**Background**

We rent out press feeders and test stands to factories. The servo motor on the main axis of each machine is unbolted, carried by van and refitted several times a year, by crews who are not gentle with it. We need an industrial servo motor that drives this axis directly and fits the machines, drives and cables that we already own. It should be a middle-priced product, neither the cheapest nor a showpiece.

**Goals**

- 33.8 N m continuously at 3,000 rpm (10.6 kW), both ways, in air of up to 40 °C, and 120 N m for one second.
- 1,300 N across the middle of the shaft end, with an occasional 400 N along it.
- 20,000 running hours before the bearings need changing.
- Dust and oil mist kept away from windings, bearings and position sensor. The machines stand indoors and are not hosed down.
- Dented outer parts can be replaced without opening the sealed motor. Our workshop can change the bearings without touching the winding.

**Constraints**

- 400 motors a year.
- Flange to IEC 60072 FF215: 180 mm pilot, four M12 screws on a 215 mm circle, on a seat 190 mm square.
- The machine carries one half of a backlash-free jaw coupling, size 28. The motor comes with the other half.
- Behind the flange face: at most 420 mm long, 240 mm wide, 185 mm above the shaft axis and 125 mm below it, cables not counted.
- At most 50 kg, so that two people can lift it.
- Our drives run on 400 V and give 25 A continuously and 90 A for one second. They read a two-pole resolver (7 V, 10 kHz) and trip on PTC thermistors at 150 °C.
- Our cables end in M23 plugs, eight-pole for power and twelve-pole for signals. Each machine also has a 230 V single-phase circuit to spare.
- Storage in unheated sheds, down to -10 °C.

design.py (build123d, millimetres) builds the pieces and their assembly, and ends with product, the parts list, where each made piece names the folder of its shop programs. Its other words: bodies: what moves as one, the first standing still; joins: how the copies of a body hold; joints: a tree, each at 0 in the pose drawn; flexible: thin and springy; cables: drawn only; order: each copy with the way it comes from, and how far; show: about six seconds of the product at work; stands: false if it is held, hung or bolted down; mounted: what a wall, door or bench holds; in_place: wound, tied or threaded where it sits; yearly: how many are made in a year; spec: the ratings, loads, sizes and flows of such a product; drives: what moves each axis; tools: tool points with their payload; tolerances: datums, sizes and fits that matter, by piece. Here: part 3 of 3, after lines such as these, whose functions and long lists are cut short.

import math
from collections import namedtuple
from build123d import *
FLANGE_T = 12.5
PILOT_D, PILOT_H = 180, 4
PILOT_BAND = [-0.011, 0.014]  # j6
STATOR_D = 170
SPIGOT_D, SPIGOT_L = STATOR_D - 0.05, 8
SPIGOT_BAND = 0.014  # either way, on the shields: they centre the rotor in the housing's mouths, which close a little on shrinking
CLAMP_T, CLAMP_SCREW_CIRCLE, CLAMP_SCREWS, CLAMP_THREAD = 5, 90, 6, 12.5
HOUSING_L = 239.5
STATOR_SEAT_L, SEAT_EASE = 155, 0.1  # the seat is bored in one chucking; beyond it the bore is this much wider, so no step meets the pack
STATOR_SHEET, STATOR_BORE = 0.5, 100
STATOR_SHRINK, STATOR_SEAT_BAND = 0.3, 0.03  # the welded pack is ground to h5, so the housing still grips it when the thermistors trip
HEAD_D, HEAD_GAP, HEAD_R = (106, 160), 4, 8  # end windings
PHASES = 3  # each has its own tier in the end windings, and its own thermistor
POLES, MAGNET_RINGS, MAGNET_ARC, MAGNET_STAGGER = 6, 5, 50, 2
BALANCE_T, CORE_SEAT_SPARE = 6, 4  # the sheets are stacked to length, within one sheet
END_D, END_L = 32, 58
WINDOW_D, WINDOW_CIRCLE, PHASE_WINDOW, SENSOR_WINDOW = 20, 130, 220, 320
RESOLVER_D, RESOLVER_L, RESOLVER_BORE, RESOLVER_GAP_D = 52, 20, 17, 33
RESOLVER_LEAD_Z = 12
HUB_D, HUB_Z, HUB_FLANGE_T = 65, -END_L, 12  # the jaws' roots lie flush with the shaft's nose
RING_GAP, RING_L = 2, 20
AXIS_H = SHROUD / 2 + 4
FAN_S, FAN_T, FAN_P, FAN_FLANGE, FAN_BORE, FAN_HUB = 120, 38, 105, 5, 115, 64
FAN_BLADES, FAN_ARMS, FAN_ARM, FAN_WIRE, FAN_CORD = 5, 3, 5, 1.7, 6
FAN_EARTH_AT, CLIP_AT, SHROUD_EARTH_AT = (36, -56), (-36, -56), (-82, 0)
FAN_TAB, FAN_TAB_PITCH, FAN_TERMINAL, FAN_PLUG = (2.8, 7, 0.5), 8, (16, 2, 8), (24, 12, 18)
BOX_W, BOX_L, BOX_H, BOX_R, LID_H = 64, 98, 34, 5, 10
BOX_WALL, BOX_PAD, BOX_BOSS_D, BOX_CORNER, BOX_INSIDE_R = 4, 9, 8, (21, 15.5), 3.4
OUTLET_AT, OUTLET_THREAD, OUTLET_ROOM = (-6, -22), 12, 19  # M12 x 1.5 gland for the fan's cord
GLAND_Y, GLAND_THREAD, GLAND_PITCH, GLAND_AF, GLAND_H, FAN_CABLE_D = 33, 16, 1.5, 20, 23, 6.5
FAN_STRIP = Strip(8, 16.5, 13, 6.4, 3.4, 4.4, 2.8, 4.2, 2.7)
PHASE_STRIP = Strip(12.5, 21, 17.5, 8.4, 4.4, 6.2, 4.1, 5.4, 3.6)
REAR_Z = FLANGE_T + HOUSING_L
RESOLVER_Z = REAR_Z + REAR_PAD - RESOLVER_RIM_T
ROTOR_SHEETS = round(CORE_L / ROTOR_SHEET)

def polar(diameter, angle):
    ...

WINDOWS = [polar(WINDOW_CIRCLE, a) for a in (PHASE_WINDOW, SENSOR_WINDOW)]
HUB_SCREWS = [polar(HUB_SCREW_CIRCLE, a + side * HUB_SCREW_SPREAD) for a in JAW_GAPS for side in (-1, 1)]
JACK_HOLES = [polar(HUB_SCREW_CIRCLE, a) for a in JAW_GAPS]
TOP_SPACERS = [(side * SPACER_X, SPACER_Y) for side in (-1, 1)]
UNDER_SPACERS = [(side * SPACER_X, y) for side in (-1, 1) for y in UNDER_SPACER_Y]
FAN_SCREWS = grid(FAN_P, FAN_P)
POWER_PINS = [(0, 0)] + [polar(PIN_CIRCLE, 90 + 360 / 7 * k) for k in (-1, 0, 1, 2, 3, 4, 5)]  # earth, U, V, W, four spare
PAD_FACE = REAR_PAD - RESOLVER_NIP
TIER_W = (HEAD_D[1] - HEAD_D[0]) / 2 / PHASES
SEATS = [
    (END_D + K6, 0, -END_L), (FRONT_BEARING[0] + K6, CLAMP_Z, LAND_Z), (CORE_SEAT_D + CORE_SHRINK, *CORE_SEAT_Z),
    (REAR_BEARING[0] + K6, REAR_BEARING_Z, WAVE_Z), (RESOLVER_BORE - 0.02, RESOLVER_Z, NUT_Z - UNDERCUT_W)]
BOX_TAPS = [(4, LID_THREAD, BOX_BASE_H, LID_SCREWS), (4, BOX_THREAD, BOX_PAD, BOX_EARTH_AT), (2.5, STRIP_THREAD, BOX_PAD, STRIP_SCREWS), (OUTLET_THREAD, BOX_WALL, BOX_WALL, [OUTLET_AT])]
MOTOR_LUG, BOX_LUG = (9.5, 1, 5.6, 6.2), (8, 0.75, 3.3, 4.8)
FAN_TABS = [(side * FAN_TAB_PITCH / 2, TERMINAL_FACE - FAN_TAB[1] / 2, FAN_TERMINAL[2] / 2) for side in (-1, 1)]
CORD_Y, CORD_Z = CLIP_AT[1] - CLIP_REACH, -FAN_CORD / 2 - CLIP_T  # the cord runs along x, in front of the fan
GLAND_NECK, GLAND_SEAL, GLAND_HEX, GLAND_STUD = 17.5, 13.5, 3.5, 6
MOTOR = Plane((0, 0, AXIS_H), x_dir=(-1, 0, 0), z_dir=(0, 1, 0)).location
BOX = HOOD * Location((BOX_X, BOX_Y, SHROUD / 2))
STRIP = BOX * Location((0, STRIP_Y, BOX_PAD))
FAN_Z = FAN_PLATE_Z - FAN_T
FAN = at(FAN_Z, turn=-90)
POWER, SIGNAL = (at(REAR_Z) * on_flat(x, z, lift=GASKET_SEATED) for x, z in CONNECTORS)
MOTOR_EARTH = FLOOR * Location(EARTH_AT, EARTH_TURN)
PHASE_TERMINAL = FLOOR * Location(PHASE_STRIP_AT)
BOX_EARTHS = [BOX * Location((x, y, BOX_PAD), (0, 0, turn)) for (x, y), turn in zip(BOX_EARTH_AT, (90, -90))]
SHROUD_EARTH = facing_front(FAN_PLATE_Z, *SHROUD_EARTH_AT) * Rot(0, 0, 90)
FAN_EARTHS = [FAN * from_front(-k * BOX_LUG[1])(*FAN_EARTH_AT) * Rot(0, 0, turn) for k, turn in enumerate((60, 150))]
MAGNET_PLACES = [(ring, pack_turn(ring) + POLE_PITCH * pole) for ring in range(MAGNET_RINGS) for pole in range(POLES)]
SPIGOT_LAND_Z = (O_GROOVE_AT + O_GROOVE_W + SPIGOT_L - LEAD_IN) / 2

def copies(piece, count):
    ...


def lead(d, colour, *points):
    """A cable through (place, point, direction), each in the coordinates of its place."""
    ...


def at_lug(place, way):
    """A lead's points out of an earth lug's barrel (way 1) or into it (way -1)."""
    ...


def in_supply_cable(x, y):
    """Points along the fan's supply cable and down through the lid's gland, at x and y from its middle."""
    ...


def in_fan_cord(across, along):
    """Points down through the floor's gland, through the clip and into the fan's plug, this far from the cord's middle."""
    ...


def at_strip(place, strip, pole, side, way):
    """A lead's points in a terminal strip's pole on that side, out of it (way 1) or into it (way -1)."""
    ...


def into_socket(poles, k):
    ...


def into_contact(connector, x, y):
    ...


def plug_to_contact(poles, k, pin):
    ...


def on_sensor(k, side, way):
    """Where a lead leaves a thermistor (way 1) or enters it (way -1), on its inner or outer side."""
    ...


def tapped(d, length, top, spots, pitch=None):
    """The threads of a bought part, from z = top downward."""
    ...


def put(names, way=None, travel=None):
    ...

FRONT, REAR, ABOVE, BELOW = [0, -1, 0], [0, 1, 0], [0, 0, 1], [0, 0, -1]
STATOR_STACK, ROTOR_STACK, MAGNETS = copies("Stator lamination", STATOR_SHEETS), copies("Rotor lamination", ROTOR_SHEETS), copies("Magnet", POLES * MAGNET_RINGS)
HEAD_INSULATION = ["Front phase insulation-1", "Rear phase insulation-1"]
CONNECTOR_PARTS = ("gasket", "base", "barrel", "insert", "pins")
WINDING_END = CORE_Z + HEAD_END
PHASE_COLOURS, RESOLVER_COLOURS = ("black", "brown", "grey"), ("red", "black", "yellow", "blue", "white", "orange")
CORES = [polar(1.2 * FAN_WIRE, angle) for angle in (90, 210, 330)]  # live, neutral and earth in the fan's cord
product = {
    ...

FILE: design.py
    "joins": [
        *[[sheet, following, "weld"] for sheet, following in zip(STATOR_STACK, STATOR_STACK[1:])],  # pressed to length on a mandrel, then six TIG seams along the grooves; the rim is ground on that mandrel
        *[[sheet, "Housing-1", "press"] for sheet in STATOR_STACK],  # the housing shrinks on from 150 C, where its bore is 0.2 clear of the pack
        ["Slot insulation-1", STATOR_STACK[0], "glue"], ["Stator winding-1", "Slot insulation-1", "glue"],  # the resin bonds all sheets, liners and wires
        *[[name, "Stator winding-1", "glue"] for name in (*HEAD_INSULATION, *copies("Thermistor", PHASES))],
        *[[name, "Shaft-1", "press"] for name in (*ROTOR_STACK, *copies("Balancing plate", 2))],
        *[[name, ROTOR_STACK[int((k // POLES + 0.5) * ROTOR_SHEETS / MAGNET_RINGS)], "glue"] for k, name in enumerate(MAGNETS)],  # each is glued on all the sheets under it
        ["Bandage-1", "Magnet-1", "glue"],  # cured on all the magnets
        *[[name, "Shaft-1", "press"] for name in ("Front bearing inner ring-1", "Rear bearing inner ring-1")],
        *[[name, "Front shield-1", "press"] for name in ("Front bearing outer ring-1", "Shaft seal-1")],
        ["Resolver guard-1", "Resolver stator-1", "snap"], ["Shaft circlip-1", "Shaft-1", "snap"],
        ["Clamping ring-1", "Jaw hub-1", "press"],  # a self-locking taper, drawn up by the eight screws and freed by jack screws
        ["Jaw hub-1", "Shaft-1", "clamp"],  # the ring closes the slit sleeve; its screws run along the slit
        *[[name, "Right shroud-1", "press"] for name in copies("Clinch nut", 4)], ["Clinch nut-5", "Fan plate-1", "press"],
        ["Rating label-1", "Housing-1", "glue"], ["Warning label-1", "Housing-1", "glue"],
        ["Right shroud-1", "Left shroud-1", "weld"], ["Fan plate-1", "Right shroud-1", "weld"], ["Fan plate-1", "Left shroud-1", "weld"],  # TIG, ground flush
        *[[name, "Right shroud-1" if x > 0 else "Left shroud-1", "weld"] for name, (x, y) in zip(copies("Shroud spacer", 6), TOP_SPACERS + UNDER_SPACERS)],  # TIG tacks
    ],
    "joints": [
        {"name": "shaft", "type": "hinge", "on": "frame", "moves": "rotor", "at": [0, 0, AXIS_H], "axis": FRONT},
        {"name": "fan", "type": "hinge", "on": "frame", "moves": "fan", "at": [0, FAN_Z, AXIS_H], "axis": REAR},
    ],
    "drives": [
        {"joint": "shaft", "by": ["Stator winding-1", "Magnet-1"], "rated": 33.8, "peak": 120, "speed": 3000 * 6, "brake": False},
        {"joint": "fan", "by": ["Fan frame-1", "Fan rotor-1"], "rated": 0.015, "peak": 0.02, "speed": 2700 * 6, "brake": False},
    ],
    "tools": [{"on": "Jaw hub-1", "at": [0, -END_L / 2, AXIS_H], "payload_kg": 130}],
    # Power: the external drive gives 3 x 400 V, 22.5 A rated and 80 A for a second, through the M23 power connector (30 A continuous; that second warms
    #   a contact by under 10 K) and its 4 mm2 tails U, V, W to the phase terminal, where the winding's leads end. The earth pin's tail ends on the rear shield.
    #   The drive holds the stop circuit (safe torque off) and limits the current by I2t; there is no brake.
    # Feedback: the drive gives 7 V 10 kHz, 50 mA, through the M23 signal connector and three twisted pairs to the resolver's plug and socket;
    #   a fourth pair reads the three thermistors, in series behind their own plug, at 2.5 V, and the drive cuts the current at 150 C.
    # Fan: a supply of its own, 230 V, 0.13 A, with a 1 A fuse and a switch in the cabinet, through a 3 x 0.75 mm2 cable and the lid's gland to the terminal strip;
    #   a sheathed 3 x 0.75 mm2 cord runs from there through the floor's gland and a clip into the moulded plug on the fan. Earth runs from the strip to the box,
    #   and through the cord to the fan's frame and on to the shroud, each with a screw of its own on bare metal.
    # All leads inside the motor are insulated with FEP for 200 C, and those in the phase terminal end in bare ferrules.
    "cables": [
        *[lead(3.4, colour, *[(MOTOR, (WINDOWS[0][0] + 4 * pole, WINDOWS[0][1], z), (0, 0, 1)) for z in (WINDING_END, REAR_Z)], *at_strip(PHASE_TERMINAL, PHASE_STRIP, pole, -1, -1))
          for colour, pole in zip(PHASE_COLOURS, (1, 0, -1))],
        *[lead(3.4, colour, *at_strip(PHASE_TERMINAL, PHASE_STRIP, pole, 1, 1), *into_contact(POWER, *pin)) for colour, pole, pin in zip(PHASE_COLOURS, (1, 0, -1), POWER_PINS[1:4])],
        lead(3.4, "green", *[(MOTOR_EARTH, (MOTOR_LUG[0] + along, 0, MOTOR_LUG[2] / 2), (1, 0, 0)) for along in (0, 4)], *into_contact(POWER, *POWER_PINS[0])),
        *[lead(1, "blue", on_sensor(k, 1, 1), (MOTOR, (*polar(HEAD_D[0] + 2 * (k + 1) * TIER_W, SENSOR_WINDOW), WINDING_END + 7), (*polar(2, SENSOR_WINDOW), 0)), on_sensor(k + 1, -1, -1)) for k in range(PHASES - 1)],
        *[lead(1, "blue", on_sensor(k, side, 1), (MOTOR, (*polar(WINDOW_CIRCLE + 10 * side, SENSOR_WINDOW), REAR_Z + PAD_FACE), (0, 0, 1)), *into_socket(2, 1 - way)) for way, (k, side) in enumerate(((0, -1), (PHASES - 1, 1)))],
        *[lead(1, "blue", *plug_to_contact(2, k, pin)) for k, pin in enumerate((1, 2))],
        *[lead(1, colour, (MOTOR, (*polar(RESOLVER_D, SENSOR_WINDOW + 7 - 4 * k), RESOLVER_Z + RESOLVER_LEAD_Z), (*polar(2, SENSOR_WINDOW + 7 - 4 * k), 0)), *into_socket(6, 5 - k)) for k, colour in enumerate(RESOLVER_COLOURS)],
        *[lead(1, colour, *plug_to_contact(6, k, pin)) for k, (colour, pin) in enumerate(zip(RESOLVER_COLOURS, (4, 5, 3, 6, 0, 7)))],
        lead(FAN_CABLE_D, "dark grey", *in_supply_cable(0, 0)),
        *[lead(2, colour, *in_supply_cable(*polar(2.4, 120 * pole - 90)), *at_strip(STRIP, FAN_STRIP, pole, 1, -1)) for pole, colour in ((-1, "brown"), (0, "blue"), (1, "green"))],
        lead(FAN_WIRE, "green", *at_strip(STRIP, FAN_STRIP, 1, -1, 1), *at_lug(BOX_EARTHS[0], -1)),
        lead(FAN_CORD, "black", *in_fan_cord(0, 0)),
        *[lead(FAN_WIRE, colour, *at_strip(STRIP, FAN_STRIP, pole, -1, 1), (BOX, (OUTLET_AT[0] + core[0], OUTLET_AT[1] + 7, BOX_PAD + 6), (0, -1, 0)), *in_fan_cord(*core), (FAN, tab, (0.5, 0, 1)))
          for pole, colour, core, tab in zip((-1, 0), ("brown", "blue"), CORES, FAN_TABS)],
        lead(FAN_WIRE, "green", *at_lug(BOX_EARTHS[1], 1), (BOX, (OUTLET_AT[0] - 6, OUTLET_AT[1] + 2, BOX_PAD + 6), (1, -0.5, 0)), *in_fan_cord(*CORES[2]),
             (FAN, (FAN_PLUG[0] / 2 + 1, CORD_Y, CORD_Z), (1, 0, 0)), *at_lug(FAN_EARTHS[1], -1)),
        lead(FAN_WIRE, "green", *at_lug(FAN_EARTHS[0], 1), (MOTOR, (SHROUD_EARTH_AT[0] - 2, -FAN_EARTH_AT[0] - 2, FAN_Z + 16), (0, 0.3, 1)), *at_lug(SHROUD_EARTH, -1)),
    ],
    "order": [
        put("Housing-1"),
        {"group": "stator", "steps": [
            put(STATOR_STACK[0]), *[put(sheet, REAR, 2) for sheet in STATOR_STACK[1:]],
            put("Slot insulation-1", REAR, 160), {"put": ["Stator winding-1"], "in_place": "wound"},
            put(HEAD_INSULATION[0], FRONT, 30), put(HEAD_INSULATION[1], REAR, 35), put(copies("Thermistor", PHASES), REAR, 15)]},  # laced and impregnated
        put("@stator", FRONT, 230),  # the mandrel holds it by a weld groove, with its leads in line with the rear shield's windows
        {"group": "rear end", "steps": [
            put("Rear shield-1"), put("O-ring-2", FRONT, 35), put("Shim ring-1", FRONT, 25), put("Wave washer-2", FRONT, 25), put("Wave washer-1", FRONT, 25), put("Bearing O-ring-1", FRONT, 15),
            put(["Phase terminal housing-1", *copies("Phase terminal clamp", PHASES)], REAR, 40), put(copies("Phase terminal screw", 2), REAR, 45)]},
        put("@rear end", REAR, 40), put(copies("Rear shield screw", 4), REAR, 55),
        {"group": "rotor and front end", "steps": [
            put("Shaft-1"), put("Balancing plate-1", REAR, 245), *[put(sheet, REAR, 240) for sheet in ROTOR_STACK], put("Balancing plate-2", REAR, 90),
            *[put(name, [-polar(2, angle)[0], 0, polar(2, angle)[1]], 20) for name, (_, angle) in zip(MAGNETS, MAGNET_PLACES)],
            {"put": ["Bandage-1"], "in_place": "wound"},
            {"group": "front end", "steps": [
                put("Front shield-1"), put("O-ring-1", REAR, 25), put(["Front bearing inner ring-1", "Front bearing outer ring-1"], REAR, 25),
                put("Clamp plate-1", REAR, 10), put(copies("Clamp plate screw", CLAMP_SCREWS), REAR, 25)]},
            put("@front end", FRONT, 110), put("Shaft circlip-1", FRONT, 80), put(["Rear bearing inner ring-1", "Rear bearing outer ring-1"], REAR, 65)]},
        put("@rotor and front end", FRONT, 295), put(copies("Front shield screw", 8), FRONT, 35), put("Shaft seal-1", FRONT, 70),
        put(["Resolver rotor-1", "Resolver stator-1"], REAR, 40), put("Resolver nut-1", REAR, 20),
        put(copies("Resolver clamp", 3), REAR, 35), put(copies("Resolver screw", 3), REAR, 45), put("Resolver guard-1", REAR, 25),  # the resolver is turned to its zero before the screws are tightened
        put("Motor earth lug-1", REAR, 35), put("Spring washer-5", REAR, 35), put("Motor earth screw-1", REAR, 45),
        *[put([f"{kind} connector {part}-1" for part in parts], ABOVE, 20) for kind, parts in (("Power", (*CONNECTOR_PARTS, "ring")), ("Signal", CONNECTOR_PARTS))], put(copies("Connector screw", 8), ABOVE, 45),
        put("Connector bow-1", ABOVE, 45), put(copies("Bow screw", 2), ABOVE, 45),
        *[put([f"{kind} socket-1", f"{kind} plug-1"], REAR, 40) for kind in ("Resolver", "Thermistor")], put(copies("Socket screw", 2), REAR, 45),  # the plugs come in through the signal connector's hole, on its tails
        {"group": "cover", "steps": [put("Rear cover-1"), put("O-ring-3", FRONT, 10)]},
        put("@cover", REAR, 15), put(copies("Cover screw", 4), REAR, 20),
        put(["Rating label-1", "Warning label-1"], ABOVE, 10),
        {"group": "fan unit", "steps": [
            put("Right shroud-1"), put(copies("Clinch nut", 4), BELOW, 10), put(["Shroud spacer-2", "Shroud spacer-5", "Shroud spacer-6"], [-1, 0, 0], 70),
            {"group": "left half", "steps": [put("Left shroud-1"), put(["Shroud spacer-1", "Shroud spacer-3", "Shroud spacer-4"], [1, 0, 0], 70)]},
            {"group": "rear wall", "steps": [put("Fan plate-1"), put("Clinch nut-5", REAR, 10)]},
            put("@left half", [-1, 0, 0], 20), put("@rear wall", REAR, 10),  # welded and coated before the rest goes on
            {"group": "fan with guard", "steps": [
                put(["Fan frame-1", "Fan rotor-1", "Fan terminal-1", "Fan plug-1"]), put("Finger guard-1", FRONT, 10), put(copies("Fan screw", 8)[::2], FRONT, 15),
                *[put(name, FRONT, 15) for name in ("Cord clip-1", "Clip screw-1", "Earth lug-4", "Earth lug-5", "Spring washer-4", "Fan earth screw-1")]]},
            put("@fan with guard", FRONT, 220), put("Finger guard-2", REAR, 10), put(copies("Fan screw", 8)[1::2], REAR, 15),
            *[put(name, FRONT, 220) for name in ("Earth lug-3", "Spring washer-3", "Shroud earth screw-1")],
            {"group": "box", "steps": [put("Terminal box-1"), put("Fan gland-1", BELOW, 10)]},
            put("@box", ABOVE, 25), put(copies("Box screw", 4), ABOVE, 35),
            put(["Terminal strip housing-1", *copies("Terminal strip clamp", 3)], ABOVE, 25), put(copies("Strip screw", 2), ABOVE, 30),
            put(copies("Earth lug", 2), ABOVE, 20), put(copies("Spring washer", 2), ABOVE, 20), put(copies("Box earth screw", 2), ABOVE, 30),
            put(["Box lid-1", "Lid gasket-1"], ABOVE, 10), put(copies("Lid screw", 4), ABOVE, 25), put(["Gland body-1", "Gland seal-1", "Gland nut-1"], ABOVE, 15)]},
        put("@fan unit", REAR, 150), put(copies("Shroud screw", 6)[:2], ABOVE, 25), put(copies("Shroud screw", 6)[2:], BELOW, 25),
        put("Clamping ring-1", FRONT, 50), put("Jaw hub-1", FRONT, 50), put(copies("Hub screw", 8), FRONT, 50),
    ],
    "show": [
        {"move": {"shaft": 90, "fan": 540}, "seconds": 1},
        {"move": {"shaft": -180, "fan": 1350}, "seconds": 1.5},
        {"move": {"shaft": 900, "fan": 2700}, "seconds": 2.5, "steady": True},
        {"move": {"shaft": 1080, "fan": 3240}, "seconds": 1},
    ],

    "tolerances": {
        "Housing": {"features": [{"at": [STATOR_D / 2, 0, z], "size": [0, STATOR_SEAT_BAND]} for z in (STATOR_SEAT_L / 2, HOUSING_L - SPIGOT_LAND_Z)]},
        "Stator lamination": {"features": [{"at": [0, (STATOR_D + STATOR_SHRINK) / 2, STATOR_SHEET / 2], "size": "h5"}]},
        "Balancing plate": {"features": [{"at": [0, 0, BALANCE_T / 2], "size": "H7"}]},
        "Front shield": {"features": [{"at": [PILOT_D / 2, 0, -PILOT_H / 2], "size": PILOT_BAND}, {"at": [SPIGOT_D / 2, 0, FLANGE_T + SPIGOT_LAND_Z], "size": [-SPIGOT_BAND, SPIGOT_BAND]}]},
        "Rear shield": {"features": [{"at": [SPIGOT_D / 2, 0, -SPIGOT_LAND_Z], "size": [-SPIGOT_BAND, SPIGOT_BAND]}]},
        # The shaft end and both bearing seats are drawn in the middle of k6.
        "Shaft": {"features": [{"at": [d / 2, 0, (3 * shoulder + end) / 4], "size": "js6"} for d, shoulder, end in (SEATS[0], SEATS[1], SEATS[3])]},
    },
    "stands": False,
    "mounted": ["Front shield-1"],
    "spec": {
        "grams": 40000, "volts": 400, "watts": 10600,  # the motor's supply and output; the fan has 230 V of its own
        "mates": [["Front shield-1", "PCD 215"]],
        "loads": [{"on": "Shaft-1", "newtons": 1300, "way": BELOW, "at": [0, -END_L / 2, AXIS_H]}, {"joint": "shaft", "newton_metres": 120}],
    },
}
product["pieces"]["Gland body"]["threads"] = [{"male": True, "d": GLAND_THREAD, "pitch": GLAND_PITCH, "from": [0, 0, 0], "to": [0, 0, -GLAND_STUD]}]
product["pieces"]["Fan frame"]["threads"] = tapped(4, FAN_FLANGE, FAN_FLANGE, [*FAN_SCREWS, FAN_EARTH_AT, CLIP_AT]) + tapped(4, FAN_FLANGE, FAN_T, FAN_SCREWS)
product["pieces"]["Terminal box"]["threads"] = [thread for hole in BOX_TAPS for thread in tapped(*hole, GLAND_PITCH if hole[0] == OUTLET_THREAD else None)]
product["pieces"]["Box lid"]["threads"] = tapped(GLAND_THREAD, BOX_WALL, LID_H, [(0, GLAND_Y)], GLAND_PITCH)
product["pieces"]["Jaw hub"]["threads"] = tapped(5, HUB_FLANGE_T, HUB_FLANGE_T, JACK_HOLES)
product["pieces"]["Clamping ring"]["threads"] = tapped(5, RING_L, RING_L, HUB_SCREWS)
